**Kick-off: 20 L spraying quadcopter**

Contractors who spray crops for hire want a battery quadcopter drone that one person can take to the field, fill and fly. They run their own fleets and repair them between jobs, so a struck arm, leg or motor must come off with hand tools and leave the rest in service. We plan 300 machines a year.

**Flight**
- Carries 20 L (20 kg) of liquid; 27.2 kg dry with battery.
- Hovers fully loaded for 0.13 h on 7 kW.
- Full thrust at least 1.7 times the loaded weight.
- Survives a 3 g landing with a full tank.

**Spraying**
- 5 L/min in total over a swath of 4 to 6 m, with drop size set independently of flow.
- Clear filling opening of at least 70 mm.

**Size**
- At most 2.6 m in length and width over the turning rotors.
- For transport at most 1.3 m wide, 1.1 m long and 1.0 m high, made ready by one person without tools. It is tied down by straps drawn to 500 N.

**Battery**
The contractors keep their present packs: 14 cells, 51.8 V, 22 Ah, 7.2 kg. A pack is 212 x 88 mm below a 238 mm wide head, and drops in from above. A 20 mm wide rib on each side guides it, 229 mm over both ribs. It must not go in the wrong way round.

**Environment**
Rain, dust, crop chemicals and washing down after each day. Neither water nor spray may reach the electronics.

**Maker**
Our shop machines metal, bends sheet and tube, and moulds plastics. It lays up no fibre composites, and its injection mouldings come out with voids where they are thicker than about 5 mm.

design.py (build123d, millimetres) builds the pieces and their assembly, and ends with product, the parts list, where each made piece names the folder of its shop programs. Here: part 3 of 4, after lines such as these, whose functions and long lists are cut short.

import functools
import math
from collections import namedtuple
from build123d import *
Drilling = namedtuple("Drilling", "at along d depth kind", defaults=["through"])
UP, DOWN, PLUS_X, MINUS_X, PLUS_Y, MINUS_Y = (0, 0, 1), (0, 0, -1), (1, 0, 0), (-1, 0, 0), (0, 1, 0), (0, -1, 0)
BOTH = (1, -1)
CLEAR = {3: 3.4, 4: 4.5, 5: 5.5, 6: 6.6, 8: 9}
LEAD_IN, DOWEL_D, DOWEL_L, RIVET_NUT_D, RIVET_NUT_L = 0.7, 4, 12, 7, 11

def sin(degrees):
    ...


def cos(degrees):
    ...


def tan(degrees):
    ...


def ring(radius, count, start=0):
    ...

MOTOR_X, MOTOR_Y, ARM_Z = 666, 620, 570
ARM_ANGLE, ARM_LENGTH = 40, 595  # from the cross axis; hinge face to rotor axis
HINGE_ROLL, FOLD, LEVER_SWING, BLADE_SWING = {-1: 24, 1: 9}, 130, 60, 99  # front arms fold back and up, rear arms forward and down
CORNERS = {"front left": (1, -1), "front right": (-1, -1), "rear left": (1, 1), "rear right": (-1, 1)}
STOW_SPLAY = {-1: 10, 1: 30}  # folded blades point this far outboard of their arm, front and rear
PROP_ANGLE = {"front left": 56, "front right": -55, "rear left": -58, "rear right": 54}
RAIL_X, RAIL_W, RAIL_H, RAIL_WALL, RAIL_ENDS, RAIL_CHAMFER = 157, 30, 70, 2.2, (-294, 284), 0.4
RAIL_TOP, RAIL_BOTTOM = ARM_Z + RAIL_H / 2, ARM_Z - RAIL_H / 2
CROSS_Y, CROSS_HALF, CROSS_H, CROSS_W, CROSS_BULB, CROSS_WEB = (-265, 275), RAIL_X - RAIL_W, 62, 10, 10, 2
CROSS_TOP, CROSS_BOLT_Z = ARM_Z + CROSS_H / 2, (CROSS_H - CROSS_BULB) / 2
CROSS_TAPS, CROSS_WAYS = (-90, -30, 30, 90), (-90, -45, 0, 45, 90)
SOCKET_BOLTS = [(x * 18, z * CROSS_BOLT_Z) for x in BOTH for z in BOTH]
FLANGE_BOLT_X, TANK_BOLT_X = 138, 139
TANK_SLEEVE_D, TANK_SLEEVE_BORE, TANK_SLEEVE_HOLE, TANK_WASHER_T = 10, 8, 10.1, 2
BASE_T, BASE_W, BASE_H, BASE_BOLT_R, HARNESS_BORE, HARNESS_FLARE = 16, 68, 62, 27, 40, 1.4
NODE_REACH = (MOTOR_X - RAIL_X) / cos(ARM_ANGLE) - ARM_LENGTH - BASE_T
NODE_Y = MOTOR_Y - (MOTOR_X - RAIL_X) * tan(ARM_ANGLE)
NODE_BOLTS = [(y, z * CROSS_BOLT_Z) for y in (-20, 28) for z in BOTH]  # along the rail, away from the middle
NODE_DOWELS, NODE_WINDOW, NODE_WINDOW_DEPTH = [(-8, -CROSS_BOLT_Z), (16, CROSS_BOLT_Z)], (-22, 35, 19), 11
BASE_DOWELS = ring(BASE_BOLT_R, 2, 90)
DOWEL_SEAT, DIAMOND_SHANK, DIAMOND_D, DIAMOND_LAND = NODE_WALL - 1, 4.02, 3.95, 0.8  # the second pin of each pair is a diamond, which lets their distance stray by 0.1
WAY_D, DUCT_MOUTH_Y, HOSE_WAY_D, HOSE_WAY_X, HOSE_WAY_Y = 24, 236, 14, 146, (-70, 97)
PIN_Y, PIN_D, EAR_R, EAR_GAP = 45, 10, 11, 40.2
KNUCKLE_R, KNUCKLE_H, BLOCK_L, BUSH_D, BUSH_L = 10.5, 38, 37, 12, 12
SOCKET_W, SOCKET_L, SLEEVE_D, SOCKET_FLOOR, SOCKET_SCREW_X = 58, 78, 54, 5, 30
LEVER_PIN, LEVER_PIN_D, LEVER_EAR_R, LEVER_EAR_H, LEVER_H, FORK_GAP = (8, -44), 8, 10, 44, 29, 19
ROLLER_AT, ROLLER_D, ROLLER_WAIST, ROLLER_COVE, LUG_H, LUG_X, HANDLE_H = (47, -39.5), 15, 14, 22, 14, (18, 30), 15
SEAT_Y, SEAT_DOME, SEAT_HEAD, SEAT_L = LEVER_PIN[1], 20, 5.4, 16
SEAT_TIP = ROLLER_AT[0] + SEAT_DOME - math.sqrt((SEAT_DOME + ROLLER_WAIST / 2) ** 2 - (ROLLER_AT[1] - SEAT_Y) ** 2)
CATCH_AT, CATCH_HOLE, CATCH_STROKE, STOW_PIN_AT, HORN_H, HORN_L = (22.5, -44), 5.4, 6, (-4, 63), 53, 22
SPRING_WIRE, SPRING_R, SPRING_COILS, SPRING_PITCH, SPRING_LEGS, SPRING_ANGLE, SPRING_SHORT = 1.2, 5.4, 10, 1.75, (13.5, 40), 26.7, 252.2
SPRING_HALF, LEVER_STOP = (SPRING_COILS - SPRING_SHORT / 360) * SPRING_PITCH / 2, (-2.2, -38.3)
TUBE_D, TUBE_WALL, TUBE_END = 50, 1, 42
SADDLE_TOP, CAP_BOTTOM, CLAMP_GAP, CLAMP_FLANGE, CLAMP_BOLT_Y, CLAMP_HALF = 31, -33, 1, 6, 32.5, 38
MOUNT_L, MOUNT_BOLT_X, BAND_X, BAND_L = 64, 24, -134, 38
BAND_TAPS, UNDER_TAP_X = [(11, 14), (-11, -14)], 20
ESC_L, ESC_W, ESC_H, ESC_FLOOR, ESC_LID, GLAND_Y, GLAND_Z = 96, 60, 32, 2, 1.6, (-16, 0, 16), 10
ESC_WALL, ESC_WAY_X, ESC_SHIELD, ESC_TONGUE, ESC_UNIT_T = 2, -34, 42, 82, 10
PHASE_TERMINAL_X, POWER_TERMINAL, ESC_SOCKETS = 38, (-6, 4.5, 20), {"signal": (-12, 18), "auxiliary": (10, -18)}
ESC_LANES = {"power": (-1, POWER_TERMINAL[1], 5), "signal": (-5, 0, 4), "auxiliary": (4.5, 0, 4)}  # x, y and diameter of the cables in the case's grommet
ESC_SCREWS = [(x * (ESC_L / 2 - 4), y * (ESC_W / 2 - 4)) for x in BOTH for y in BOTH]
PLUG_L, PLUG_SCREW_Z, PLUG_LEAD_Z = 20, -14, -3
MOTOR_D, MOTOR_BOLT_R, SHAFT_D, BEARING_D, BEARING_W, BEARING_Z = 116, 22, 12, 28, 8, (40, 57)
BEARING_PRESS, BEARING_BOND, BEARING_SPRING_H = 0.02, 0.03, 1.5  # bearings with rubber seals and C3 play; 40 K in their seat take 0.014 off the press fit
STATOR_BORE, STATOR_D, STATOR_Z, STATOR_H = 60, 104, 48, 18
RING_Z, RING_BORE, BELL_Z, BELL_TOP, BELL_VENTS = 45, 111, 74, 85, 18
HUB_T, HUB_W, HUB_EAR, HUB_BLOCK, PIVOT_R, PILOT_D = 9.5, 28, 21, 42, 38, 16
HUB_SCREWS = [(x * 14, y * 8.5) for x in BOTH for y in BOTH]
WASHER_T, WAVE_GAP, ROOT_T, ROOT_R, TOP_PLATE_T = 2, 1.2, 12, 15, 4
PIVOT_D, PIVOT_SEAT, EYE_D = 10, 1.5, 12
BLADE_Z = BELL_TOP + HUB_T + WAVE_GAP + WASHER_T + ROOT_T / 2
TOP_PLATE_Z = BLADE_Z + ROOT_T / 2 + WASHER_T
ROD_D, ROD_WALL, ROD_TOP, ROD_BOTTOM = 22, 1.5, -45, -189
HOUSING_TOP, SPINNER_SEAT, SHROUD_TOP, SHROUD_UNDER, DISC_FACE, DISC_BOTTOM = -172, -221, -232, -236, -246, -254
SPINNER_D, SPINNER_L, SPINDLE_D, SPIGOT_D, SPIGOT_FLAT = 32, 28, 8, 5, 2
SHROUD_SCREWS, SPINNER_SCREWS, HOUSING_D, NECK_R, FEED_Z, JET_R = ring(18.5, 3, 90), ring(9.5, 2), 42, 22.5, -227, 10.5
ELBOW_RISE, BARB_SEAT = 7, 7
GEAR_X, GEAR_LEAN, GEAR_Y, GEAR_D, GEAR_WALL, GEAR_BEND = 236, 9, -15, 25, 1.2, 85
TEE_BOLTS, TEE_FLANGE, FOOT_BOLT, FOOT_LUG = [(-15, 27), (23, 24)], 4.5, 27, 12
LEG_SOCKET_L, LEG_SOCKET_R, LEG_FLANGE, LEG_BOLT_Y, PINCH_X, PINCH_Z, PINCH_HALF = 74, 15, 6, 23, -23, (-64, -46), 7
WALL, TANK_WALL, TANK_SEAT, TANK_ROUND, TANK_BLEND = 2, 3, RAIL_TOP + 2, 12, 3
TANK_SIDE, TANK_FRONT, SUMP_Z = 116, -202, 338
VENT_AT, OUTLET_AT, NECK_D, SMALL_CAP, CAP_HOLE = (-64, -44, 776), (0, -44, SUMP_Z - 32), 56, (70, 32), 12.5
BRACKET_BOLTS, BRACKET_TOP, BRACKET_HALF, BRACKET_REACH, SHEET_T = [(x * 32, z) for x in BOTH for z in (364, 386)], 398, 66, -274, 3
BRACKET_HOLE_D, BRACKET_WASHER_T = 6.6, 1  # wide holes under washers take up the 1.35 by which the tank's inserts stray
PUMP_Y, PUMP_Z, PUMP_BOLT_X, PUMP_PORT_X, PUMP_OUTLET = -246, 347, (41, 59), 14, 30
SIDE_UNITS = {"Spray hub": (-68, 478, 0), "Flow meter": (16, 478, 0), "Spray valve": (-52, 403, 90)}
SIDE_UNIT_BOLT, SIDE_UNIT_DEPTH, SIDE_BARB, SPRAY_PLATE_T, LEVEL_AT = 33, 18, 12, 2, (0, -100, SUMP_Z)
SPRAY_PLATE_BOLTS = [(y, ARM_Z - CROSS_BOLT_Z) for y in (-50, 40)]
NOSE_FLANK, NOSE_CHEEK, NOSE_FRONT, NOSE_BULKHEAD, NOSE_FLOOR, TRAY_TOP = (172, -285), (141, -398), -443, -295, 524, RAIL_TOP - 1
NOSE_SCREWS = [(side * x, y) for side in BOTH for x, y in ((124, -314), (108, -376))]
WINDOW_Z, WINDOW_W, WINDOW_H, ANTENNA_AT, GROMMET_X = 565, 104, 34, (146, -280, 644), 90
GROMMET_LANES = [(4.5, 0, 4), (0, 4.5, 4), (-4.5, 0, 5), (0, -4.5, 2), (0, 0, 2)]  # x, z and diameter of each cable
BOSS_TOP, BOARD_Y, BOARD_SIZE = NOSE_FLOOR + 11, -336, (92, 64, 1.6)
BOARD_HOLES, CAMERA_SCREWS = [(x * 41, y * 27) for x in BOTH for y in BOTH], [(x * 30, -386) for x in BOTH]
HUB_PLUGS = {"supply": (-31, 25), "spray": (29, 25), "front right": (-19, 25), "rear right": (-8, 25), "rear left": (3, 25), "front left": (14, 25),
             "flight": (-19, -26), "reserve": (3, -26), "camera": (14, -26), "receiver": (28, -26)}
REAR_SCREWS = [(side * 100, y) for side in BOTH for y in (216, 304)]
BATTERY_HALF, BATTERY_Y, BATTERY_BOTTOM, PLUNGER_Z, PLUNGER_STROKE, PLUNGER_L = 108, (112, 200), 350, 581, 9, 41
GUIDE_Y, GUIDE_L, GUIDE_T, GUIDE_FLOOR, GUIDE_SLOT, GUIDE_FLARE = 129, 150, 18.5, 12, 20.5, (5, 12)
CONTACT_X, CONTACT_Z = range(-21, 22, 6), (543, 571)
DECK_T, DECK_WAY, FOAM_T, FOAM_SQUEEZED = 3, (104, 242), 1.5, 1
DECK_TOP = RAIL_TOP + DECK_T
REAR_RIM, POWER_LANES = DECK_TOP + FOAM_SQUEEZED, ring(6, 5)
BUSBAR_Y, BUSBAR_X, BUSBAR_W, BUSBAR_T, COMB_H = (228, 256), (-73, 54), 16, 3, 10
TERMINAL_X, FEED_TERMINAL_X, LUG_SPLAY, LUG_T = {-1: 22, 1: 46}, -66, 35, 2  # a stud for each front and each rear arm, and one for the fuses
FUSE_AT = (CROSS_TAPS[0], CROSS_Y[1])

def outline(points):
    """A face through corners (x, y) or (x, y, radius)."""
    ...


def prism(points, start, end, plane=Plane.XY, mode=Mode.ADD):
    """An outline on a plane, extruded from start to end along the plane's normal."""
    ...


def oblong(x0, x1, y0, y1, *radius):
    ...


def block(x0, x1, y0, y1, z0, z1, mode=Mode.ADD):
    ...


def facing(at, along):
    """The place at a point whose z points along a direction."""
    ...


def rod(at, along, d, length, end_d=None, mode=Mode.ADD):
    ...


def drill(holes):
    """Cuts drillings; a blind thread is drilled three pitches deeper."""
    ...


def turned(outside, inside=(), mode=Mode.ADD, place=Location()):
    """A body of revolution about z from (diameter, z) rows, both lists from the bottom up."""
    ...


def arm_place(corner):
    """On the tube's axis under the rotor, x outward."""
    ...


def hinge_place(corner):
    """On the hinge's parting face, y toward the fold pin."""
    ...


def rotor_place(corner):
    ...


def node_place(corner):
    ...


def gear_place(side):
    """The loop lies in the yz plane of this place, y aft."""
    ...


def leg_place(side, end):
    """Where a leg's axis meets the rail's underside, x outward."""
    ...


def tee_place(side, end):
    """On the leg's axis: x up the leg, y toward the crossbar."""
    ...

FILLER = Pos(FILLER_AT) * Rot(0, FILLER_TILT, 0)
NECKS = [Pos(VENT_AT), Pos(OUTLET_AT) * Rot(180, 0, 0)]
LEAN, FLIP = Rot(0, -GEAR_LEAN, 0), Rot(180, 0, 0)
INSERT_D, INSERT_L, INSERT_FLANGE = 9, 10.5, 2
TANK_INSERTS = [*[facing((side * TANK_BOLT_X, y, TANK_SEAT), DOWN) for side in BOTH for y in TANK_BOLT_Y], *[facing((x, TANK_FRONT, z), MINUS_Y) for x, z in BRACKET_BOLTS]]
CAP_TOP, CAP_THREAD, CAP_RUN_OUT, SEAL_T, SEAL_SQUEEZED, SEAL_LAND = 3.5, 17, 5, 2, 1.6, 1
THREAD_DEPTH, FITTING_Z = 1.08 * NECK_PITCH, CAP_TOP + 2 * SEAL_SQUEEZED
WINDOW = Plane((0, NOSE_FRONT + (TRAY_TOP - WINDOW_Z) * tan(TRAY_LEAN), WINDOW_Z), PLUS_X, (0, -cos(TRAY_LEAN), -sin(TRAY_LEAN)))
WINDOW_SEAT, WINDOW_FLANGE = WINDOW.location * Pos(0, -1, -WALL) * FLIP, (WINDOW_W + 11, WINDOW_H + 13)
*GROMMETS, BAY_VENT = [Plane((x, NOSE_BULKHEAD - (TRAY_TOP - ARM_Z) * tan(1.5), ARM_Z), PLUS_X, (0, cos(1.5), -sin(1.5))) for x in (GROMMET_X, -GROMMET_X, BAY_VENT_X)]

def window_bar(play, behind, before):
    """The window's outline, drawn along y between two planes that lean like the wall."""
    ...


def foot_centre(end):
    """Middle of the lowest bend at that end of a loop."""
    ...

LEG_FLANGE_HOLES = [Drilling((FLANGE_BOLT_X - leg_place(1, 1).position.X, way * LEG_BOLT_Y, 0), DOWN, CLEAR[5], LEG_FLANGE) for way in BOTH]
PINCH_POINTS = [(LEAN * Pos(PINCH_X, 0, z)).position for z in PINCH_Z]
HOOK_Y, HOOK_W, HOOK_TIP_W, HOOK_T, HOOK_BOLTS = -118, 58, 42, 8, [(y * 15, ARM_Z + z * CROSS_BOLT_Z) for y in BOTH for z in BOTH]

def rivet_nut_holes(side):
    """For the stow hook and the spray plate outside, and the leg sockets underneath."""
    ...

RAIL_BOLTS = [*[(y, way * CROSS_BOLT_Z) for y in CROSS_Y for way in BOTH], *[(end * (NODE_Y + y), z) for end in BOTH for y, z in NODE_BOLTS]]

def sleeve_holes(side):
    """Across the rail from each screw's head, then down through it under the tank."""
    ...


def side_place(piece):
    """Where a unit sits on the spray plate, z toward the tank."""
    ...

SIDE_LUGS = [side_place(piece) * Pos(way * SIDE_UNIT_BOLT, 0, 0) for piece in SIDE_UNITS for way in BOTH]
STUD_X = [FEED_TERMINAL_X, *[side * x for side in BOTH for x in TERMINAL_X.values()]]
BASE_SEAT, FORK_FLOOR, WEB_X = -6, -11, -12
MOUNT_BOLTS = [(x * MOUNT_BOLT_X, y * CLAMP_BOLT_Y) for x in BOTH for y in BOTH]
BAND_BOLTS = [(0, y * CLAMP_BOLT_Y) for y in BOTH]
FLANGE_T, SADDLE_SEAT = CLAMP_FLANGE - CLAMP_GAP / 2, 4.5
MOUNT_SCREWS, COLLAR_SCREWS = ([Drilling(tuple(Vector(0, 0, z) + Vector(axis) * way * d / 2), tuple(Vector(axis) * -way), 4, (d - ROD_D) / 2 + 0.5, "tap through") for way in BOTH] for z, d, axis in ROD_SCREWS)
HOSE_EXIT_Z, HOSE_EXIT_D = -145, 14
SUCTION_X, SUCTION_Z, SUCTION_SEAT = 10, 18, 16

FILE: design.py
def make_battery():
    (front, back), flank, foot = BATTERY_Y, BATTERY_HALF - 2, BATTERY_BOTTOM + 4
    with BuildPart() as part:
        prism(oblong(-flank, flank, front, back, 6), BATTERY_BOTTOM, CROSS_TOP)
        chamfer(part.edges().group_by(Axis.Z)[0], foot - BATTERY_BOTTOM)
        prism(oblong(-119, 119, front, back, 6), CROSS_TOP, CROSS_TOP + 22)
        rib = [(flank, foot), (114.5, foot + 16), (114.5, CROSS_TOP)]  # its ramp finds the guide and pushes the plunger aside
        prism([*rib, *[(-x, z) for x, z in rib[::-1]]], -GUIDE_Y - 10, 10 - GUIDE_Y, Plane.XZ)
        for y, half in ((160, 6), (184, 7)):
            prism(oblong(-111, 111, y - half, y + half, 2), foot + 20, CROSS_TOP)
        prism([(-55, 623), (-48, 653, 8), (48, 653, 8), (55, 623), (44, 623), (40, 644, 4), (-40, 644, 4), (-44, 623)], -150, -130, Plane.XZ)  # handle
        block(-26, 26, back - 14, back, BATTERY_BOTTOM, CROSS_TOP - 4, Mode.SUBTRACT)  # contact channel
        for x in CONTACT_X:  # a sprung leaf for each blade
            leaf = [(1, CONTACT_Z[1]), (1, CONTACT_Z[0] + 6), (2.5, CONTACT_Z[0]), (3, CONTACT_Z[0]), (1.5, CONTACT_Z[0] + 6), (1.5, CONTACT_Z[1])]
            prism([(x + math.copysign(out, x), z) for out, z in leaf], 2 - back, 14 - back, Plane.XZ)
        rod((114.5, GUIDE_Y, PLUNGER_Z), MINUS_X, 7.5, 7.5, mode=Mode.SUBTRACT)
    return part.part


def make_battery_socket():
    front, back, top = BATTERY_Y[1] + 3, CROSS_Y[1] - CROSS_W / 2, RAIL_TOP - FOAM_SQUEEZED
    with BuildPart() as part:
        prism(oblong(-40, 40, front, back, 3), top - 9, top)
        block(-26, 26, back - 10, back, CROSS_TOP - CROSS_H, top)
        block(-4, 4, front, back, CROSS_TOP - CROSS_H, top)
        block(-28, 28, front, front + 14, CROSS_TOP - CROSS_H, top)
        for x in CONTACT_X:  # four blades to each pole
            block(x - 1, x + 1, BATTERY_Y[1] - 12, front, *CONTACT_Z)
        for y in BUSBAR_Y:
            turned([(14, top), (14, DECK_TOP), (8, DECK_TOP), (8, DECK_TOP + 14)], place=Pos(0, y))
        drill([Drilling((x, back, ARM_Z + z), MINUS_Y, 4, 8, "flat") for x, z in SOCKET_BOLTS])
    return part.part


def make_camera():
    with BuildPart() as part:
        add(window_bar(0.6, -24, -1))
        with BuildSketch(Plane(WINDOW_SEAT).offset(2)):  # sealing flange
            SlotOverall(*WINDOW_FLANGE)
        extrude(amount=3)
        with BuildSketch(WINDOW):
            with GridLocations(33, 0, 3, 1):
                Circle(10)
        extrude(amount=-4, mode=Mode.SUBTRACT)
        turned([(14, -4), (14, 0), (9, 2)], place=WINDOW.location)
        prism([(-408, 558), (-408, BOSS_TOP), (-380, BOSS_TOP), (-380, BOSS_TOP + 2), (-400, BOSS_TOP + 2), (-400, 566), (-410, 566)], -36, 36, Plane.YZ)  # foot
        drill([Drilling((x, y, BOSS_TOP), UP, 3.2, 2) for x, y in CAMERA_SCREWS])
    return part.part


def make_antenna_post():
    with BuildPart() as part:
        extrude(outline([(-14, -26, 3), (14, -26, 3), (14, 0, 20), (5, 34, 3), (-5, 34, 3), (-14, 0, 20)]), 46, dir=UP, taper=1.5)
        turned([(8, -12), (8, 0)])
    return part.part


def make_link_antenna():
    """An eye for the plug's screw, with the stub hanging along x."""
    with BuildPart() as part:
        turned([(32, 0), (32, 14), (27, 18)], [(CLEAR[6], 0), (CLEAR[6], 12), (16, 12), (16, 18)])
        turned([(16, 12), (16, 48), (13, 51)], place=facing((0, 0, 9), PLUS_X))
    return part.part


def make_arm_lamp():
    with BuildPart() as part:
        prism(oblong(-28, 28, -22, 22, 4), CAP_BOTTOM - 14, CAP_BOTTOM)
        rod((0, 0, CAP_BOTTOM), DOWN, 20, 2, mode=Mode.SUBTRACT)
        for way in BOTH:
            drill([Drilling((way * UNDER_TAP_X, 0, CAP_BOTTOM - 14), UP, d, depth, "flat") for d, depth in ((CLEAR[4], 14), (8, 9))])
    return part.part


def module(length, width, height):
    """A cased electronic unit on its adhesive damping pad, with a socket strip along its back."""
    with BuildPart() as part:
        prism(oblong(3 - length / 2, length / 2 - 3, 3 - width / 2, width / 2 - 3), 0, 3)
        prism(oblong(-length / 2, length / 2, -width / 2, width / 2, 4), 3, height)
        block(5 - length / 2, length / 2 - 5, width / 2 - 12, width / 2 - 5, height - 4, height, Mode.SUBTRACT)
    return part.part


# ---- Where each copy sits, what it moves with, and the order in which it goes on
# Every screw in a metal thread is set with thread locker; the joins leave that out
PLACES, BODIES, JOINS, ORDER = {}, {"frame": []}, [], []
JOINTS, STOPS, SPRINGS, DRIVES, CABLES = [], [], [], [], []


def point(place, *at):
    return [round(v, 3) for v in (place * Pos(*at)).position]


def direction(place, way):
    return [round(v, 6) for v in (place * Pos(way)).position - place.position]


def fit(steps, piece, places, way=UP, travel=30, body="frame"):
    """Adds copies of a piece, each coming from a direction of its own frame. Gives their names, or the name of a single one."""
    names, rounds = [], {}
    for place in [places] if isinstance(places, Location) else places:
        PLACES.setdefault(piece, []).append(place)
        names.append(f"{piece}-{len(PLACES[piece])}")
        rounds.setdefault(tuple(direction(place, way)), []).append(names[-1])
    BODIES.setdefault(body, []).extend(names)
    steps.extend({"put": copies, "from": list(source), "travel": travel} for source, copies in rounds.items())
    return names[0] if isinstance(places, Location) else names


def as_one(steps):
    """The last two steps are the parts of one bought unit."""
    last = steps.pop()
    steps[-1]["put"] += last["put"]


def bring(steps, name, group, source, travel):
    ORDER.append({"group": name, "steps": group})
    steps.append({"put": [f"@{name}"], "from": list(source), "travel": travel})


def join(names, other, how):
    JOINS.extend([name, other, how] for name in ([names] if isinstance(names, str) else names))


def hinge(name, on, moves, place, **more):
    JOINTS.append({"name": name, "type": "hinge", "on": on, "moves": moves, "at": point(place, 0, 0, 0), "axis": direction(place, UP), **more})


def spots(place, points, z):
    return [place * Pos(x, y, z) for x, y in points]


def under(place, points, z):
    return [place * Pos(x, y, z) * FLIP for x, y in points]


HERE, ALONG_X = Location(), Rot(0, 90, 0)
SIDE_TURN = {1: HERE, -1: Rot(0, 0, 180)}


def fit_plunger(kind, name, place, stroke):
    """A sprung index plunger, pulled along the place's z."""
    fit(ORDER, f"{kind} body", place, travel=60)
    pin = fit(ORDER, f"{kind} pin", place, body=f"{name} pin")
    as_one(ORDER)
    JOINTS.append({"name": name, "type": "slide", "on": "frame", "moves": f"{name} pin", "at": point(place, 0, 0, 0), "axis": direction(place, UP), "range": [0, stroke]})
    return pin

def prepare_rail(side, piece):
    steps = []
    name = fit(steps, piece, HERE)
    join(fit(steps, "Rivet nut", [facing(hole.at, -Vector(hole.along)) for hole in rivet_nut_holes(side)], travel=15), name, "crimp")
    join(fit(steps, "Rail grommet", under(HERE, [(side * HOSE_WAY_X, y) for y in HOSE_WAY_Y], RAIL_BOTTOM), travel=20), name, "snap")
    mouths = [facing((side * x, end * y, ARM_Z), (side * way, 0, 0)) for x, y, way in ((RAIL_X, NODE_Y, 1), (CROSS_HALF, DUCT_MOUTH_Y, -1)) for end in BOTH]
    join(fit(steps, "Duct grommet", mouths, travel=10), name, "snap")
    sleeves = [facing(hole.at, hole.along) for hole in sleeve_holes(side)]
    fit(steps, "Rail sleeve", sleeves[:len(RAIL_BOLTS)], DOWN, 35)
    fit(steps, "Tank sleeve", sleeves[len(RAIL_BOLTS):], DOWN, 75)
    bring(ORDER, piece.lower(), steps, (side, 0, 0), 40)


def pin_face(steps, name, place, points, outward):
    """A round dowel locates, and a diamond pin, its lands square to the line between them, clocks."""
    first, second = map(Vector, points)
    dowel = fit(steps, "Dowel", place * facing(first, outward) * Pos(0, 0, -DOWEL_SEAT), travel=15)
    diamond = fit(steps, "Diamond pin", place * Plane(second, first - second, outward).location, travel=15)
    join([dowel, diamond], name, "press")


def assemble_frame():
    prepare_rail(1, "Left rail")
    fit(ORDER, "Cross member", [Pos(0, y, ARM_Z) for y in CROSS_Y], MINUS_X, 40)
    join(fit(ORDER, "Frame grommet", [facing((side * GROMMET_X, CROSS_Y[0] + CROSS_WEB / 2, ARM_Z), PLUS_Y) for side in BOTH], travel=10), "Cross member-1", "snap")
    prepare_rail(-1, "Right rail")
    fit(ORDER, "Button screw M6x40", [facing((side * RAIL_X, y, ARM_Z + way * CROSS_BOLT_Z), (side, 0, 0)) for side in BOTH for y in CROSS_Y for way in BOTH], travel=50)
    fit(ORDER, "Battery guide", [Plane((side * CROSS_HALF, GUIDE_Y, ARM_Z), UP, (-side, 0, 0)).location for side in BOTH])
    fit(ORDER, "Button screw M5x40", [facing((side * RAIL_X, GUIDE_Y, ARM_Z + way * CROSS_BOLT_Z), (side, 0, 0)) for side in BOTH for way in BOTH], travel=50)
    for hook in (Pos(0, HOOK_Y, 0) * SIDE_TURN[side] for side in BOTH):
        fit(ORDER, "Stow hook", hook, PLUS_X)
        fit(ORDER, "Button screw M5x20", [hook * facing((RAIL_X + HOOK_T, y, z), PLUS_X) for y, z in HOOK_BOLTS])
    for corner, (side, end) in CORNERS.items():
        steps = []
        wedge = fit(steps, f"{corner.capitalize()} node", node_place(corner))
        pin_face(steps, wedge, node_place(corner), [(0, end * y, z) for y, z in NODE_DOWELS], (-side, 0, 0))
        pin_face(steps, wedge, hinge_place(corner), [(-BASE_T, y, z) for y, z in BASE_DOWELS], PLUS_X)
        bring(ORDER, f"{corner} node", steps, (side, 0, 0), 30)
        fit(ORDER, "Button screw M6x40", [node_place(corner) * facing((-side * RAIL_W, end * y, z), (-side, 0, 0)) for y, z in NODE_BOLTS], travel=60)
        fit(ORDER, "Hinge base", hinge_place(corner), PLUS_X)
        fit(ORDER, "Cap screw M5x20", [hinge_place(corner) * Pos(BASE_SEAT, y, z) * ALONG_X for y, z in ring(BASE_BOLT_R, 4, 45)])


def assemble_gear():
    for side in BOTH:
        legs = {end: leg_place(side, end) for end in BOTH}
        sockets = fit(ORDER, "Leg socket", legs.values(), DOWN)
        bolts = [leg * Pos(hole.at) for leg in legs.values() for hole in LEG_FLANGE_HOLES]
        fit(ORDER, "Cap screw M5x16", [bolt * Pos(0, 0, -LEG_FLANGE) * FLIP for bolt in bolts])
        join(sockets, fit(ORDER, "Gear loop", gear_place(side), DOWN, 80), "clamp")
        for end, leg in legs.items():
            if end > 0:
                fit(ORDER, "Battery fender", leg * Pos(0, side * (PINCH_HALF + SHEET_T / 2) + SHEET_T / 2, 0) * Plane.XZ.location, (0, 0, -side))
            pinches = [leg * facing(p, (0, side * end, 0)) for p in PINCH_POINTS]
            fit(ORDER, "Cap screw M5x25" if end > 0 else "Cap screw M5x20", [pinch * Pos(0, 0, PINCH_HALF + SHEET_T * (end > 0)) for pinch in pinches])
            fit(ORDER, "Lock nut M5", [pinch * Pos(0, 0, -PINCH_HALF) * FLIP for pinch in pinches], travel=12)
            foot = gear_place(side) * Pos(foot_centre(end)) * Pos(0, 0, -GEAR_BEND) * SIDE_TURN[side] * Plane.YZ.location
            join(fit(ORDER, "Foot half", [foot, foot * Rot(0, 180, 0)]), f"Gear loop-{len(PLACES['Gear loop'])}", "clamp")
            fit(ORDER, "Button screw M5x30", foot * Pos(0, FOOT_BOLT, FOOT_LUG), travel=40)
            fit(ORDER, "Lock nut M5", foot * Pos(0, FOOT_BOLT, -FOOT_LUG) * FLIP)
    for end, piece in ((-1, "Front crossbar"), (1, "Rear crossbar")):
        tees = {side: (("Tee half A", tee_place(side, end)), ("Tee half B", tee_place(side, end) * Rot(0, 180, 0)))[::side] for side in BOTH}
        first = [fit(ORDER, *tees[side][0]) for side in BOTH]
        fit(ORDER, piece, Pos(0, *point(tee_place(1, end), 0, 0, 0)[1:]), direction(tee_place(1, end), DOWN))
        second = [fit(ORDER, *tees[side][1]) for side in BOTH]
        for loop, (side, *halves) in enumerate(zip(BOTH, first, second), 1):
            join(halves, f"Gear loop-{loop}", "clamp")
            fit(ORDER, "Cap screw M4x16", spots(tee_place(side, end), TEE_BOLTS, TEE_FLANGE))
            fit(ORDER, "Lock nut M4", under(tee_place(side, end), TEE_BOLTS, -TEE_FLANGE))


def assemble_motor(corner):
    steps, at, turning, arm, rotor = [], arm_place(corner), rotor_place(corner), f"{corner} arm", f"{corner} bell"
    base = fit(steps, "Motor base", at, body=arm)
    inners = []
    for z, how in zip(BEARING_Z[::-1], ("press", "glue")):
        if inners:
            fit(steps, "Inner spacer", at * Pos(0, 0, z + BEARING_W), DOWN, 40, rotor)
        join(fit(steps, "Bearing outer ring", at * Pos(0, 0, z), DOWN, 40, arm), base, how)
        inners.append(fit(steps, "Bearing inner ring", at * Pos(0, 0, z), DOWN, 40, rotor))
        as_one(steps)
    stator = fit(steps, "Stator", at, UP, 30, arm)
    join(stator, base, "glue")
    top = []
    bell = fit(top, "Motor bell", turning, body=rotor)
    shaft = fit(top, "Motor shaft", turning * Pos(0, 0, BELL_TOP), UP, 55, rotor)
    magnets = fit(top, "Magnet ring", turning, DOWN, 45, rotor)
    join(inners, shaft, "press")
    join([shaft, magnets], bell, "glue")
    bring(steps, f"{corner} rotor", top, UP, 50)
    join(fit(steps, "Circlip", at * Pos(0, 0, BEARING_Z[0] - 1.05), DOWN, 15, rotor), shaft, "snap")
    fit(steps, "Bearing spring", at * Pos(0, 0, BEARING_Z[0] - BEARING_SPRING_H), DOWN, 30, arm)
    fit(steps, "Bearing spacer", at * Pos(0, 0, SADDLE_TOP), DOWN, 30, arm)
    saddle = fit(steps, "Motor saddle", at, DOWN, 20, arm)
    fit(steps, "Cap screw M4x12", under(at, ring(MOTOR_BOLT_R, 4, 45), SADDLE_TOP - SADDLE_SEAT), body=arm)
    hinge(f"{corner} rotor", arm, rotor, at * Pos(0, 0, BEARING_Z[1]))
    DRIVES.append({"joint": f"{corner} rotor", "by": [stator, magnets], "rated": 7.2, "peak": 11.4, "speed": 21600})
    return steps, saddle


FEED_PORT = Plane((0, -NECK_R, FEED_Z), UP, MINUS_Y).location


def clip_hose(steps, barb, place, body="frame"):
    """An ear clamp on the elbow at that place."""
    join(fit(steps, "Hose clip 8", place * Plane((BARB_SEAT, 0, ELBOW_RISE), UP, PLUS_X).location, travel=12, body=body), barb, "crimp")


def assemble_atomizer(corner, steps):
    at, arm, spinning, head = arm_place(corner), f"{corner} arm", f"{corner} disc", []
    mount = fit(steps, "Rod mount", at, DOWN, 20, arm)
    fit(steps, "Cap screw M4x12", under(at, ring(UNDER_TAP_X, 2), CAP_BOTTOM - 5), travel=50, body=arm)
    stem = fit(steps, "Atomizer rod", at, DOWN, 40, arm)
    join(fit(steps, "Rod bush", at * facing((0, -ROD_D / 2, HOSE_EXIT_Z), MINUS_Y), travel=10, body=arm), stem, "glue")
    join([mount, fit(steps, "Atomizer housing", at, DOWN, 30, arm)], stem, "glue")  # epoxy fills the play of both seats, and the cross screws pin them
    fit(steps, "Button screw M4x14", [at * facing(hole.at, -Vector(hole.along)) for hole in MOUNT_SCREWS + COLLAR_SCREWS], body=arm)
    fit(head, "Atomizer shroud", at, body=arm)
    barb = fit(head, "Hose barb", at * FEED_PORT, body=arm)
    fit(head, "Feed jet", at * Pos(0, -JET_R, SHROUD_UNDER) * FLIP, body=arm)
    motor = [fit(head, "Atomizer motor", at, UP, 50, arm), fit(head, "Atomizer shaft", at, UP, 50, spinning)]
    as_one(head)
    fit(head, "Button screw M3x20", under(at, SPINNER_SCREWS, SHROUD_UNDER), body=arm)
    bring(steps, f"{corner} atomizer head", head, DOWN, 40)
    fit(steps, "Button screw M3x20", under(at, SHROUD_SCREWS, SHROUD_UNDER), body=arm)
    clip_hose(steps, barb, at * FEED_PORT, arm)
    fit(steps, "Atomizer disc", at, DOWN, 30, spinning)
    fit(steps, "Washer M4", at * Pos(0, 0, DISC_BOTTOM) * FLIP, body=spinning)
    fit(steps, "Lock nut M4", at * Pos(0, 0, DISC_BOTTOM - 0.8) * FLIP, body=spinning)
    hinge(f"{corner} atomizer", arm, spinning, at * Pos(0, 0, SPINNER_SEAT + 10))
    DRIVES.append({"joint": f"{corner} atomizer", "by": motor, "rated": 0.12, "peak": 0.25, "speed": 84000})  # 4 L/min at 14,000 rpm takes 0.113 N m, or 166 W


def assemble_arm(corner, number):
    steps, at, root, arm, (side, end) = [], arm_place(corner), hinge_place(corner), f"{corner} arm", CORNERS[corner]
    socket = fit(steps, "Arm socket", root, body=arm)
    join(fit(steps, "Hinge bush", [root * Pos(0, PIN_Y, 0) * turn * Pos(0, 0, KNUCKLE_H / 2) for turn in (HERE, FLIP)], body=arm), socket, "press")
    adjuster = []
    seat = fit(adjuster, "Seat screw", root * Pos(SEAT_TIP - SEAT_HEAD, SEAT_Y, 0) * ALONG_X, body=arm)
    fit(adjuster, "Thin nut M8", root * Pos(LUG_X[1], SEAT_Y, 0) * ALONG_X * Rot(0, 0, 30), DOWN, 20, arm)
    bring(steps, f"{corner} seat screw", adjuster, direction(root, PLUS_X), 20)
    tube = fit(steps, f"{corner.capitalize()} tube", at, PLUS_X, 90, arm)
    join(tube, socket, "glue")
    fit(steps, "Button screw M4x8", [root * turn * Pos(SOCKET_SCREW_X, 0, SOCKET_W / 2) for turn in (HERE, FLIP)], body=arm)
    motor, saddle = assemble_motor(corner)
    bring(steps, f"{corner} motor", motor, UP, 40)
    clamp = fit(steps, "Motor clamp", at, DOWN, 40, arm)
    join([saddle, clamp], tube, "clamp")
    join(fit(steps, "Arm bush", at * Pos(0, 0, CAP_BOTTOM) * FLIP, body=arm), clamp, "glue")
    band = at * Pos(BAND_X, 0, 0)
    join([fit(steps, "Controller saddle", band, UP, 40, arm), fit(steps, "Controller clamp", band, DOWN, 40, arm)], tube, "clamp")
    fit(steps, "Cap screw M4x12", under(at, MOUNT_BOLTS, -CLAMP_FLANGE) + under(band, BAND_BOLTS, -CLAMP_FLANGE), body=arm)
    case, box = band * Pos(0, 0, SADDLE_TOP), []
    shell = fit(box, "Controller case", case, body=arm)
    fit(box, "Cable gland", [case * Pos(ESC_L / 2, y, GLAND_Z) * ALONG_X for y in GLAND_Y], body=arm)
    bring(steps, f"{corner} controller case", box, direction(at, MINUS_X), 45)  # case and controller slide onto the phase leads
    fit(steps, "Speed controller", case, body=arm)
    steps[-1] = {"put": steps[-1]["put"], "path": [direction(at, (-12, 0, 0)), [0, 0, 50]]}
    fit(steps, "Button screw M4x20", spots(case, BAND_TAPS, ESC_FLOOR + ESC_UNIT_T), travel=50, body=arm)
    join(fit(steps, "Case grommet", case * Pos(ESC_WAY_X, 0, ESC_FLOOR), travel=60, body=arm), shell, "glue")
    join(fit(steps, "Controller lid", case * Pos(0, 0, ESC_H), body=arm), shell, "glue")  # sealed by a bead of neutral-cure silicone all round the rim
    fit(steps, "Button screw M3x8", spots(case, ESC_SCREWS, ESC_H + ESC_LID), body=arm)
    plug = at * Pos(TUBE_END, 0, 0) * ALONG_X
    join(fit(steps, "Tube plug", plug, body=arm), tube, "glue")
    eye = plug * Pos(-PLUG_SCREW_Z, 0, PLUG_L)
    if end < 0:
        fit(steps, "Link antenna", eye, body=arm)
        fit(steps, "Button screw M6x25", eye * Pos(0, 0, 12), body=arm)
        fit(steps, "Arm lamp", at, DOWN, 20, arm)
        fit(steps, "Cap screw M4x12", under(at, ring(UNDER_TAP_X, 2), CAP_BOTTOM - 5), body=arm)
    else:
        fit(steps, "Button screw M6x12", eye, body=arm)
        assemble_atomizer(corner, steps)
    bring(ORDER, arm, steps, direction(root, PLUS_X), 40)
    upright = FLIP if side == end else HERE
    pin = root * Pos(0, PIN_Y, 0) * upright
    hinge_pin = fit(ORDER, "Hinge pin", pin * Pos(0, 0, BASE_H / 2), travel=70)
    join(fit(ORDER, "E-clip 8", pin * Pos(0, 0, -BASE_H / 2 - 1.22) * Rot(0, 0, 180), MINUS_X, 15), hinge_pin, "snap")

    latch, lever_steps = f"{corner} lever", []
    dowels = fit(ORDER, "Dowel", [root * Pos(*LEVER_STOP, 0) * turn * Pos(0, 0, LEVER_EAR_H / 2 - DOWEL_L) for turn in (HERE, FLIP)], travel=25)
    join(dowels, f"Hinge base-{number}", "press")
    lever = fit(lever_steps, "Latch lever", root, body=latch)
    coil = root * Pos(*LEVER_PIN, 0) * Rot(0, 0, SPRING_ANGLE) * FLIP
    spring = fit(lever_steps, "Lever spring", coil, MINUS_Y)
    roller = fit(lever_steps, "Latch roller", root * Pos(*ROLLER_AT, 0.2 - FORK_GAP / 2), MINUS_Y, body=latch)
    fit_clevis_pin(lever_steps, "Roller pin", root * Pos(*ROLLER_AT, 0) * upright, LEVER_H, latch)
    bring(ORDER, latch, lever_steps, direction(root, (sin(14), -cos(14), 0)), 26)
    ORDER[-1]["turn"] = {"at": point(coil, 0, 0, 0), "axis": direction(root, DOWN), "angle": 20}
    fit_clevis_pin(ORDER, "Lever pin", root * Pos(*LEVER_PIN, 0) * upright, LEVER_EAR_H, "frame")
    catch = fit_plunger("Catch", f"{corner} catch", root * Pos(*CATCH_AT, 0) * upright * Pos(0, 0, -LEVER_EAR_H / 2) * FLIP, CATCH_STROKE)
    fit_plunger("Catch", f"{corner} stow", root * Pos(*STOW_PIN_AT, 0) * upright * Pos(0, 0, HORN_H / 2), CATCH_STROKE)  # pins the folded arm
    SPRINGS.append({"copy": spring, "from": ["frame", point(coil * Rot(0, 0, -SPRING_SHORT), -SPRING_LEGS[0], SPRING_R, SPRING_HALF)],
                    "to": [latch, point(coil, SPRING_LEGS[1], SPRING_R, -SPRING_HALF)]})
    hinge(f"{corner} latch", "frame", latch, root * Pos(*LEVER_PIN, 0) * FLIP, range=[0, LEVER_SWING], after={f"{corner} catch": CATCH_STROKE}, holds_by=[catch, lever])
    ahead = corner.replace("rear", "front")
    first = {**({**unpinned(ahead), **stowed(ahead), f"{ahead} fold": FOLD} if end > 0 else {}), **unpinned(corner), **stowed(corner)}
    hinge(f"{corner} fold", "frame", arm, root * Pos(0, PIN_Y, 0), range=[0, FOLD], after=first, holds_by=[roller, seat])
    STOPS.extend({"joint": f"{corner} fold", "at": angle, "between": [socket, f"Hinge base-{number}"]} for angle in (0, FOLD))
    STOPS.extend({"joint": f"{corner} latch", "at": angle, "between": [lever, stop]} for angle, stop in ((0, f"Hinge base-{number}"), (LEVER_SWING, dowels[0])))


def fit_clevis_pin(steps, piece, place, grip, body):
    pin = fit(steps, piece, place * Pos(0, 0, grip / 2), travel=grip + 8, body=body)
    join(fit(steps, "E-clip 5", place * Pos(0, 0, -grip / 2 - 0.92) * Rot(0, 0, 180), MINUS_X, 14, body), pin, "snap")


def unpinned(corner):
    return {f"{corner} {pin}": CATCH_STROKE for pin in ("catch", "stow")}


def stowed(corner):
    """The latch open, and rotor and blades turned so that both blades lie back along the arm."""
    side, end = CORNERS[corner]
    across = math.degrees(math.atan2(end * sin(ARM_ANGLE), side * cos(ARM_ANGLE))) + 90 - side * end * STOW_SPLAY[end]
    turn = (across - PROP_ANGLE[corner] + 90) % 180 - 90
    way = round(cos(across - PROP_ANGLE[corner] - turn))
    return {f"{corner} latch": LEVER_SWING, f"{corner} rotor": round(turn, 1), f"{corner} blade 1": 90 * way, f"{corner} blade 2": -90 * way}


def assemble_propeller(corner):
    at, rotor, (side, end) = rotor_place(corner), f"{corner} bell", CORNERS[corner]
    hub = fit(ORDER, "Propeller hub", at * Pos(0, 0, BELL_TOP), body=rotor)
    pivots = [at * Rot(0, 0, turn) * Pos(PIVOT_R, 0, 0) for turn in (0, 180)]
    for k, pivot in enumerate(pivots, 1):
        name = f"{corner} blade {k}"
        fit(ORDER, "Blade sleeve", pivot * Pos(0, 0, BELL_TOP + HUB_T - PIVOT_SEAT), body=rotor)
        fit(ORDER, "Wave washer", pivot * Pos(0, 0, BELL_TOP + HUB_T + WAVE_GAP) * FLIP, DOWN, body=rotor)
        friction, bushed = fit(ORDER, "Friction washer", pivot * Pos(0, 0, BELL_TOP + HUB_T + WAVE_GAP), body=rotor), []
        core, skin = (fit(bushed, f"{piece} {'CCW' if side == end else 'CW'}", pivot * Pos(0, 0, BLADE_Z), body=name) for piece in ("Blade core", "Blade"))
        join(core, skin, "overmould")
        join(fit(bushed, "Blade bush", pivot * Pos(0, 0, BLADE_Z - ROOT_T / 2), body=name), core, "press")
        bring(ORDER, name, bushed, UP, 30)
        fit(ORDER, "Friction washer", pivot * Pos(0, 0, BLADE_Z + ROOT_T / 2), body=rotor)
        hinge(name, rotor, name, pivot * Pos(0, 0, BLADE_Z), range=[-BLADE_SWING, BLADE_SWING], holds_by=[friction, skin])
        STOPS.extend({"joint": name, "at": way * BLADE_SWING, "between": [skin, hub]} for way in BOTH)
    fit(ORDER, "Hub plate", at * Pos(0, 0, TOP_PLATE_Z), body=rotor)
    fit(ORDER, "Button screw M6x30", [pivot * Pos(0, 0, TOP_PLATE_Z + TOP_PLATE_T) for pivot in pivots], travel=40, body=rotor)
    fit(ORDER, "Button screw M4x40", spots(at, HUB_SCREWS, TOP_PLATE_Z + TOP_PLATE_T), travel=40, body=rotor)


def lug_place(bar, corner):
    """On the stud of that arm, the barrel outward and away from the other pole."""
    side, end = CORNERS[corner]
    return Pos(side * TERMINAL_X[end], BUSBAR_Y[bar], DECK_TOP + BUSBAR_T) * SIDE_TURN[side] * Rot(0, 0, side * LUG_SPLAY * (2 * bar - 1))


def assemble_power():
    housing, top = [], DECK_TOP + BUSBAR_T
    fit(ORDER, "Battery socket", HERE, travel=90)
    fit(ORDER, "Cap screw M4x16", [facing((x, CROSS_Y[1] + CROSS_W / 2, ARM_Z + z), PLUS_Y) for x, z in SOCKET_BOLTS])
    fit(ORDER, "Socket gasket", Pos(0, 0, RAIL_TOP - FOAM_SQUEEZED))
    fit(ORDER, "Deck spacer", Pos(0, CROSS_Y[1], CROSS_TOP))
    deck = fit(ORDER, "Power deck", Pos(0, 0, RAIL_TOP))
    join(fit(ORDER, "Power grommet", [Pos(side * DECK_WAY[0], DECK_WAY[1], DECK_TOP) * SIDE_TURN[side] for side in BOTH], travel=10), deck, "snap")
    join(fit(ORDER, "Busbar comb", Pos(0, sum(BUSBAR_Y) / 2, DECK_TOP)), deck, "glue")
    fit(ORDER, "Fuse holder", Pos(*FUSE_AT, DECK_TOP))
    fit(ORDER, "Cap screw M4x16", Pos(*FUSE_AT, top))
    fit(ORDER, "Cap screw M4x12", spots(HERE, [(x, CROSS_Y[1]) for x in CROSS_TAPS[1:]], DECK_TOP))
    for k, (pole, y) in enumerate(zip(("plus", "minus"), BUSBAR_Y)):
        steps, terminals, feed = [], [lug_place(k, corner) for corner in CORNERS], Pos(FEED_TERMINAL_X, y, top) * SIDE_TURN[-1]
        bar = fit(steps, "Busbar", Pos(0, y, DECK_TOP))
        join(fit(steps, "Terminal stud", [Pos(x, y, DECK_TOP) for x in STUD_X], DOWN), bar, "press")
        bring(ORDER, f"{pole} busbar", steps, UP, 30)
        fit(ORDER, "Lock nut M8", Pos(0, y, top))
        fit(ORDER, "Cable lug", terminals)
        fit(ORDER, "Ring terminal", feed)
        fit(ORDER, "Lock nut M5", [feed * Pos(0, 0, 1), *[place * Pos(0, 0, LUG_T) for place in terminals]])
    join(fit(ORDER, "Rear gasket", Pos(0, 0, DECK_TOP)), deck, "glue")
    shell = fit(housing, "Rear housing", HERE)
    join(fit(housing, "Insert M5", under(HERE, REAR_SCREWS, DECK_TOP)), shell, "press")  # knurled and melted in
    bring(ORDER, "rear housing", housing, UP, 40)
    fit(ORDER, "Button screw M5x10", under(HERE, REAR_SCREWS, RAIL_TOP))


def assemble_nose():
    tray, cover = fit(ORDER, "Nose tray", HERE, MINUS_Y, 60), []
    fit(ORDER, "Button screw M4x8", spots(HERE, [(x, CROSS_Y[0]) for x in CROSS_TAPS], TRAY_TOP))
    join(fit(ORDER, "Grommet", [plane.location for plane in GROMMETS], DOWN, 10), tray, "snap")
    join(fit(ORDER, "Vent membrane", BAY_VENT.offset(-WALL).location * FLIP, travel=10), tray, "glue")
    join(fit(ORDER, "Window gasket", WINDOW_SEAT, travel=20), tray, "glue")
    fit(ORDER, "Camera", HERE, PLUS_Y, 30)
    fit(ORDER, "Tapping screw", spots(HERE, CAMERA_SCREWS, BOSS_TOP + 2))
    fit(ORDER, "Hub board", Pos(0, BOARD_Y, BOSS_TOP), travel=80)
    fit(ORDER, "Tapping screw", spots(Pos(0, BOARD_Y, 0), BOARD_HOLES, BOSS_TOP + BOARD_SIZE[2]))
    join([fit(ORDER, piece, Pos(side * 78, -340, NOSE_FLOOR + WALL) * Rot(0, 0, side * 90), travel=80) for piece, side in (("Flight controller", -1), ("Receiver", 1))], tray, "glue")
    fit(ORDER, "Nose gasket", Pos(0, 0, TRAY_TOP))
    shell = fit(cover, "Nose cover", HERE)
    join(fit(cover, "Insert M3", under(HERE, NOSE_SCREWS, TRAY_TOP)), shell, "press")  # knurled and melted in
    posts = [Pos(side * ANTENNA_AT[0], *ANTENNA_AT[1:]) for side in BOTH]
    fit(cover, "Antenna post", posts)
    fit(cover, "Lock nut M8", [post * Pos(0, 0, -WALL) * FLIP for post in posts])
    bring(ORDER, "nose cover", cover, UP, 40)
    fit(ORDER, "Cap screw M3x6", under(HERE, NOSE_SCREWS, TRAY_TOP - WALL), travel=90)


def pump_outlet(side):
    """The elbow on top of a pump's head, its barb aft and to port."""
    return Pos(side * PUMP_PORT_X, PUMP_Y, PUMP_Z + PUMP_OUTLET) * Rot(0, 0, 50)


def assemble_tank():
    steps = []
    tank = fit(steps, "Tank", HERE)
    join(fit(steps, "Tank insert", TANK_INSERTS), tank, "press")  # knurled and melted in
    join(fit(steps, "Level switch", facing(LEVEL_AT, DOWN), travel=50), tank, "press")  # its bush swells behind the wall
    for place, kind, unit in ((FILLER, "Filler", None), (NECKS[0], "Small", "Breather"), (NECKS[1], "Small", "Outlet valve")):
        crown, group = place * Pos(0, 0, SEAL_SQUEEZED), []
        join(fit(steps, f"{kind} neck", place), tank, "weld")
        cap = fit(group, f"{kind} cap", crown)
        join(fit(group, f"{kind} seal", crown * FLIP, travel=40), cap, "snap")
        if unit:
            fit(group, "Fitting seal", crown * Pos(0, 0, CAP_TOP))
            stem = fit(group, unit, place * Pos(0, 0, FITTING_Z), travel=40)
            fit(group, "Back nut M12", crown * Pos(0, 0, SEAL_LAND) * FLIP, travel=40)
        if unit == "Outlet valve":
            join(fit(group, "Strainer", place * Pos(0, 0, FITTING_Z), DOWN), stem, "press")
        bring(steps, f"{(unit or kind).lower()} cap", group, direction(place, UP), 70)
    for side, name in ((1, "Left rail-1"), (-1, "Right rail-1")):
        join(fit(ORDER, "Tank pad", Pos(side * TANK_BOLT_X, 0, RAIL_TOP)), name, "glue")
    bring(ORDER, "tank", steps, UP, 400)
    seats = [place * Pos(0, 0, INSERT_FLANGE + RAIL_H) for place in TANK_INSERTS[:4]]
    fit(ORDER, "Wide washer M5", seats)
    fit(ORDER, "Cap screw M5x80", [seat * Pos(0, 0, TANK_WASHER_T) for seat in seats], travel=90)
    fit(ORDER, "Pump bracket", HERE, MINUS_Y)
    seats = [place * Pos(0, 0, INSERT_FLANGE + SHEET_T) for place in TANK_INSERTS[4:]]
    fit(ORDER, "Washer M5", seats)
    fit(ORDER, "Button screw M5x12", [seat * Pos(0, 0, BRACKET_WASHER_T) for seat in seats])
    for side, hand in ((1, "left"), (-1, "right")):
        axis, name, group = facing((0, PUMP_Y, PUMP_Z), (side, 0, 0)), f"{hand} pump", []
        unit = [fit(group, "Pump", Pos(0, PUMP_Y, PUMP_Z) * SIDE_TURN[side]), fit(group, "Pump impeller", axis, body=f"{hand} impeller")]
        as_one(group)
        clip_hose(group, fit(group, "Hose barb", pump_outlet(side)), pump_outlet(side))
        bring(ORDER, name, group, MINUS_Y, 90)
        hinge(name, "frame", f"{hand} impeller", axis * Pos(0, 0, 40))
        DRIVES.append({"joint": name, "by": unit, "rated": 0.12, "peak": 0.3, "speed": 36000})
    fit(ORDER, "Button screw M4x10", spots(HERE, [(side * x, PUMP_Y) for side in BOTH for x in PUMP_BOLT_X], BRACKET_TOP))


def assemble_spray_plate():
    steps = []
    fit(steps, "Spray plate", Plane.YZ.offset(RAIL_X).location)
    for piece in SIDE_UNITS:
        fit(steps, piece, side_place(piece))
    fit(steps, "Button screw M5x12", [lug * Pos(0, 0, -SPRAY_PLATE_T) * FLIP for lug in SIDE_LUGS])
    fit(steps, "Lock nut M5", [lug * Pos(0, 0, SHEET_T) for lug in SIDE_LUGS])
    bring(ORDER, "spray plate", steps, PLUS_X, 40)
    fit(ORDER, "Button screw M5x12", [facing((RAIL_X + SPRAY_PLATE_T, y, z), PLUS_X) for y, z in SPRAY_PLATE_BOLTS])


def assemble_battery():
    pin = fit_plunger("Plunger", "battery latch", Pos(RAIL_X, GUIDE_Y, PLUNGER_Z) * ALONG_X, PLUNGER_STROKE)
    battery = fit(ORDER, "Battery", HERE, travel=330, body="battery")
    ORDER[-1]["aside"] = {pin: [PLUNGER_STROKE, 0, 0]}
    JOINTS.append({"name": "battery", "type": "slide", "on": "frame", "moves": "battery", "at": [0, GUIDE_Y, ARM_Z], "axis": UP, "range": [0, 260], "comes_out": True,
                   "holds_by": [pin, battery], "after": {"battery latch": PLUNGER_STROKE}})
    STOPS.append({"joint": "battery", "at": 0, "between": [battery, "Battery guide-1"]})


# ---- Harness and hoses
RED, DARK, SIGNAL, HOSE = "red rubber", "black rubber", "grey rubber", "black rubber"
# Each strand: diameter, finish, its place in an arm's bundle (aft, up) and in a rail's duct (x, up)
STRANDS = {"plus": (5, RED, (-3, 5), (146.5, 1)), "minus": (5, DARK, (3, 5), (152, 1)), "signal": (4, SIGNAL, (-5.5, -1), (131.5, 1)), "feed": (5, DARK, None, (131.5, -6)), "hose": (8, HOSE, (1.5, -4.5), (HOSE_WAY_X, -6))}
SLACK_R, SLACK_STEP, SLACK_QUARTERS = 13, 21, 14  # coiled in the tube, the harness pays out 110 mm; folding takes 92
HOSE_BEND = 18  # 8 x 5 polyurethane hose stays open on this radius
CABLE_BEND = {2: 10, 3: 10, 4: 13, 5: 16, 6: 20, 12: 40}  # the radius on which a cable or suction hose of each diameter is laid
DUCT_TURN_X, NODE_TURN_X, DUCT_BRIDGE = 146, (137, 170), 15  # corners behind a duct's mouth and on both sides of its way out; height over the rear arm's bundle


def lead(d, finish, *legs):
    """A cable through legs of (body, points)."""
    stations = [(body, Vector(p)) for body, points in legs for p in points]
    steps = [(b[1] - a[1]) for a, b in zip(stations, stations[1:])]
    ways = [steps[0], *(a * a.length + b * b.length for a, b in zip(steps, steps[1:])), steps[-1]]
    CABLES.append({"d": d, "finish": finish, "through": [[body, [round(v, 2) for v in p], [round(v, 3) for v in way.normalized()]] for (body, p), way in zip(stations, ways)]})


def eased(*corners, bend=HOSE_BEND):
    """Points along a hose or cable that rounds these corners."""
    corners = [Vector(corner) for corner in corners]
    edges, start = [], corners[0]
    for before, corner, after in zip(corners, corners[1:], corners[2:]):
        setback = bend * tan((corner - before).get_angle(after - corner) / 2)
        entry, end = (corner + (other - corner).normalized() * setback for other in (before, after))
        edges += [Edge.make_line(start, entry), Edge.make_tangent_arc(entry, corner - before, end)]
        start = end
    path = Wire([*edges, Edge.make_line(start, corners[-1])])
    count = round(3 * path.length / bend)
    return [path @ (k / count) for k in range(count + 1)]


def frame_lead(d, finish, *corners):
    lead(d, finish, ("frame", eased(*corners, bend=CABLE_BEND[d])))


def in_rail(strand, side, *ys):
    x, up = STRANDS[strand][3]
    return [(side * x, y, ARM_Z + up) for y in ys]


def through_deck(side, lane, height):
    """From a height over the deck down through its grommet, and through the rail's inner wall into the duct."""
    out, aft = POWER_LANES[lane]
    return [*[(side * (DECK_WAY[0] + out), DECK_WAY[1] + aft, z) for z in (DECK_TOP + height, RAIL_TOP - 8)],
            *[(side * x, DUCT_MOUTH_Y + aft, ARM_Z + out) for x in (DECK_WAY[0] + out, DUCT_TURN_X + aft)]]


def from_busbar(bar, corner):
    """From an arm's own lug over the deck and into the duct."""
    (side, end), lug = CORNERS[corner], lug_place(bar, corner)
    lane = ((3, 2), (4, 1))[end < 0][bar]
    return [point(lug, 16, 0, 4.3), point(lug, 40, 0, 4.3), *through_deck(side, lane, 38 - 8 * end)]


def from_nose(side, lane):
    """Through the tray's grommet, the front cross member and the rail's inner wall into the duct."""
    dx, dz, _ = GROMMET_LANES[lane]
    mouth = -DUCT_MOUTH_Y - side * dx
    return [(side * x + dx, y, ARM_Z + dz) for x, y in ((GROMMET_X, -335 - 2 * side * dx), (GROMMET_X, mouth), (DUCT_TURN_X, mouth))]

def from_hub(plug, side, lane):
    """From a plug of the hub board into the duct."""
    x, y = HUB_PLUGS[plug]
    return [*[(x, y + BOARD_Y, z) for z in (BOSS_TOP + 4, ARM_Z + (0, 5, -10)[lane])], *from_nose(side, lane)]


def through_arm(strand, corner, twist=0):
    """From the rail through node and hinge, and along the coil, over which a pair may twist."""
    (side, end), (aft, up), at = CORNERS[corner], STRANDS[strand][2], arm_place(corner)
    fixed = [*[(side * x, end * NODE_Y + aft, ARM_Z + up) for x in (NODE_TURN_X[0] + aft * (up > 0), NODE_TURN_X[1])], *[point(at, -ARM_LENGTH - back, side * aft, up) for back in (30, 22)]]
    coil = [(75 - ARM_LENGTH + SLACK_STEP * k, SLACK_R * cos(90 * k), SLACK_R * sin(90 * k), twist * k / SLACK_QUARTERS) for k in range(SLACK_QUARTERS + 1)]
    return fixed, [point(at, x, y + side * aft * cos(turn), z + up + aft * sin(turn)) for x, y, z, turn in ((30 - ARM_LENGTH, 0, 0, 0), (54 - ARM_LENGTH, 7, -8, 0), *coil)]


def from_coil(coil, corners, bend):
    """The coil, and its run out round the corners beyond."""
    return coil + eased((Vector(coil[-1]) + Vector(corners[0])) / 2, *corners, bend=bend)


def at_barb(piece, side, way):
    """On the outlet (way 1) or inlet (-1) barb of that side's channel."""
    return point(side_place(piece), -side * SIDE_BARB, way * 22, SIDE_UNIT_DEPTH / 2)


def wire_arm(corner):
    (side, end), at, arm = CORNERS[corner], arm_place(corner), f"{corner} arm"
    way, floor = BAND_X + ESC_WAY_X, SADDLE_TOP + ESC_FLOOR

    def local(*points):
        return [point(at, *p) for p in points]

    def to_socket(name, up):
        (along, across), x, top = ESC_SOCKETS[name], way + ESC_LANES[name][0], SADDLE_TOP + ESC_H - 2.5
        return local((x, 0, up), (x, 0, top), (BAND_X + along, across, top), (BAND_X + along, across, floor + ESC_UNIT_T + 4))

    def over_hinge(d, finish, strand, start, last, twist=0):
        fixed, coil = through_arm(strand, corner, twist)
        lead(d, finish, ("frame", eased(*start, *fixed, bend=CABLE_BEND[d])), (arm, from_coil(coil, last, CABLE_BEND[d])))

    # Every controller has plus on the same side, so the pair makes a half twist in the port arms
    for bar, (strand, hand) in enumerate(zip(("plus", "minus"), BOTH)):
        (d, finish, (_, up), (duct_x, _)), (x, y, z), (dx, dy, _) = STRANDS[strand], POWER_TERMINAL, ESC_LANES["power"]
        forward = [(side * duct_x, NODE_Y, ARM_Z + DUCT_BRIDGE), *in_rail(strand, side, 145, -150)]
        last = local((way + dx, dy * hand, up), (way + dx, dy * hand, SADDLE_TOP + z), (BAND_X + x + 8, y * hand, SADDLE_TOP + z))
        over_hinge(d, finish, strand, from_busbar(bar, corner) + forward * (end < 0), last, 180 * (side > 0))
    d, finish, (_, up), _ = STRANDS["signal"]
    over_hinge(d, finish, "signal", from_hub(corner, side, (end + 1) // 2) + in_rail("signal", side, -200, 150) * (end > 0), to_socket("signal", up))
    lead(20, "black fabric", ("frame", local((-ARM_LENGTH - 26, 0, 0))), (arm, local((30 - ARM_LENGTH, 0, 0), (130 - ARM_LENGTH, 0, 0))))  # braided sleeve over all that the fold draws out
    for y in GLAND_Y:
        lead(5, DARK, (arm, local(*[(x, y, SADDLE_TOP + GLAND_Z) for x in (BAND_X + PHASE_TERMINAL_X - 8, -58)], (abs(y) / 5 - 43, y * 0.92, STATOR_Z - 5))))
    d = ESC_LANES["auxiliary"][2]
    load = [(4.5, 0, CAP_BOTTOM - 2)] if end < 0 else [(4.5, 0, -165), (0, 0, SPINNER_SEAT + SPINNER_L)]
    lead(d, DARK, (arm, eased(*to_socket("auxiliary", 8)[::-1], *local((4.5, 0, 8), *load), bend=CABLE_BEND[d])))
    if end < 0:
        receiver = [(78 + 8 * side, -350, z) for z in (NOSE_FLOOR + 18, ARM_Z + GROMMET_LANES[3][1])]
        over_hinge(2, DARK, "hose", receiver + from_nose(side, 3), local((0, -4, PLUG_LEAD_Z), (TUBE_END, 0, PLUG_LEAD_Z), (TUBE_END + PLUG_L, 0, PLUG_LEAD_Z)))
        return
    (x, y, z), (duct,) = at_barb("Flow meter", side, 1), in_rail("hose", side, HOSE_WAY_Y[1])
    under_rail = [(x, y, 540)] if side > 0 else [(x, y, 529), (133, 30, 529), (133, 101, 505)]
    turn = local((-ARM_LENGTH - BASE_T - NODE_REACH - (RAIL_X - HOSE_WAY_X) / cos(ARM_ANGLE), 0, STRANDS["hose"][2][1]))
    (fixed, coil), (aft, up) = through_arm("hose", corner), STRANDS["hose"][2]
    down = local((way, side * aft, up), (-2.5, 0, up), (-2.5, 0, -50), (-2, 3, HOSE_EXIT_Z + 6), (0, -NECK_R - ELBOW_RISE, HOSE_EXIT_Z - 11), point(FEED_PORT, BARB_SEAT, 0, ELBOW_RISE))
    lead(8, HOSE, ("frame", eased((x, y, z), *under_rail, (*duct[:2], 505), duct, *turn, fixed[-1])), (arm, from_coil(coil, down, HOSE_BEND)))


def lay_cables():
    for corner in CORNERS:
        wire_arm(corner)
    fuses, hub = Pos(*FUSE_AT, DECK_TOP + 18), side_place("Spray hub") * Pos(0, 0, SIDE_UNIT_DEPTH / 2)
    for y, reach, x, rise, finish in zip(BUSBAR_Y, (56, 51), (12, 22), (12, 18), (RED, DARK)):
        barrel, top = [(FEED_TERMINAL_X - out, y, DECK_TOP + BUSBAR_T + 2.3) for out in (9, reach)], point(fuses, x, 17, rise)
        frame_lead(3, finish, *barrel, (barrel[1][0], *top[1:]), top, point(fuses, x, 17, 0))
    feeds = {side: [*[point(fuses, 26 + 12 * side, 34, up) for up in (0, 24)], *through_deck(side, 0, 42), (side * 137, NODE_Y, ARM_Z + DUCT_BRIDGE), (side * 138, 140, ARM_Z - 6), *in_rail("feed", side, 90)] for side in BOTH}
    frame_lead(5, DARK, *feeds[-1], *in_rail("feed", -1, -170), (-140, -205, ARM_Z - 10), *from_hub("supply", -1, 2)[::-1])
    for finish, start, off in ((DARK, feeds[1] + in_rail("feed", 1, 40), 2.5), (SIGNAL, from_hub("spray", 1, 2) + [(140, -205, ARM_Z - 10)] + in_rail("feed", 1, -170, -125), -2.5)):
        frame_lead(5, finish, *start, *[(HOSE_WAY_X, HOSE_WAY_Y[0] + off, z) for z in (ARM_Z - 6, RAIL_BOTTOM - 8)], point(hub, -3 * off, 29, 0))
    for plug, d, end in (("flight", 6, (-64, -350, NOSE_FLOOR + 21)), ("reserve", 3, (-64, -325, NOSE_FLOOR + 21)), ("receiver", 4, (64, -340, NOSE_FLOOR + 17)), ("camera", 4, (0, -404, 566))):
        (x, y), top = HUB_PLUGS[plug], end[2] + 4 * d
        frame_lead(d, SIGNAL, (x, y + BOARD_Y, BOSS_TOP + 4), (x, y + BOARD_Y, top), (*end[:2], top), end)
    lead(3, SIGNAL, ("frame", [point(side_place("Flow meter"), 25, 14, SIDE_UNIT_DEPTH / 2), point(hub, -25, 14, 0)]))
    lead(4, DARK, ("frame", [point(side_place("Spray valve"), 25, -14, SIDE_UNIT_DEPTH / 2), point(hub, -2, -32, 0)]))
    frame_lead(3, SIGNAL, (*LEVEL_AT[:2], SUMP_Z - 8), (*LEVEL_AT[:2], SUMP_Z - 22), (40, -104, SUMP_Z - 16), (132, -112, 385), point(hub, 40, -28, 0), point(hub, 25, -25, 0))
    for side in BOTH:
        x, y, z = side * ANTENNA_AT[0], *ANTENNA_AT[1:]
        frame_lead(2, DARK, (x, y, z - 12), (x, y, z - 20), (side * 121, y, RAIL_TOP), (side * 112, y, ARM_Z + 18), *[(side * GROMMET_X, y - ahead, ARM_Z) for ahead in (0, 34)],
                   (64, -348 + 4 * side, ARM_Z + 16), (64, -348 + 4 * side, NOSE_FLOOR + 16))
    barb_z, valve_z = PUMP_Z - 34, OUTLET_AT[2] - FITTING_Z - SUCTION_Z
    for side in BOTH:
        inlet = (side * PUMP_PORT_X, PUMP_Y)
        suction = [(side * SUCTION_X, OUTLET_AT[1] - ahead, valve_z) for ahead in (SUCTION_SEAT + 1, 60)]
        frame_lead(12, HOSE, *suction, (*inlet, barb_z - 52), (*inlet, barb_z))
        join(fit(ORDER, "Hose clip 12", Pos(*inlet, barb_z) * SIDE_TURN[side] * FLIP, travel=8), f"Pump-{1 + (side < 0)}", "crimp")
        # From the pump the hose rises all the way through valve and meter, and leaves no pocket of air
        (valve_out, valve_in), meter_in = [at_barb("Spray valve", side, way) for way in BOTH], at_barb("Flow meter", side, -1)
        behind = [(104 + 3 * side, PUMP_Y + 28 - 4.5 * side, 388), (valve_in[0], -160, 394 - 5 * side), (valve_in[0], -92, valve_in[2])]
        lead(8, HOSE, ("frame", eased(*[point(pump_outlet(side), out, 0, ELBOW_RISE) for out in (BARB_SEAT, 34 - 6 * side)], *behind, valve_in)))
        lead(8, HOSE, ("frame", eased(valve_out, (*meter_in[:2], valve_out[2]), meter_in)))
        for piece in ("Spray valve", "Flow meter"):
            clips = [side_place(piece) * Plane((side * SIDE_BARB, way * 24, SIDE_UNIT_DEPTH / 2), UP, (0, way, 0)).location for way in BOTH]
            join(fit(ORDER, "Hose clip 8", clips, travel=9), f"{piece}-1", "crimp")
        socket = [point(hub, out, 17 + 5 * side, 0) for out in (42, 25)]
        frame_lead(4, DARK, (side * 74, PUMP_Y + 30, PUMP_Z - 14), (side * 74, PUMP_Y + 42, PUMP_Z - 20), *[(0, -190, 328)] * (side < 0), (104, -166 - 6 * side, 350), (134, -132 - 4 * side, 410), *socket)


def copies(piece, shape):
    return [place * shape for place in PLACES[piece]]


def made(folder, material, finish, **more):
    return {"folder": folder, "material": material, "finish": finish, **more}


def unit(name, grams, finish, **more):
    return {"bought": name, "grams": grams, "finish": finish, **more}
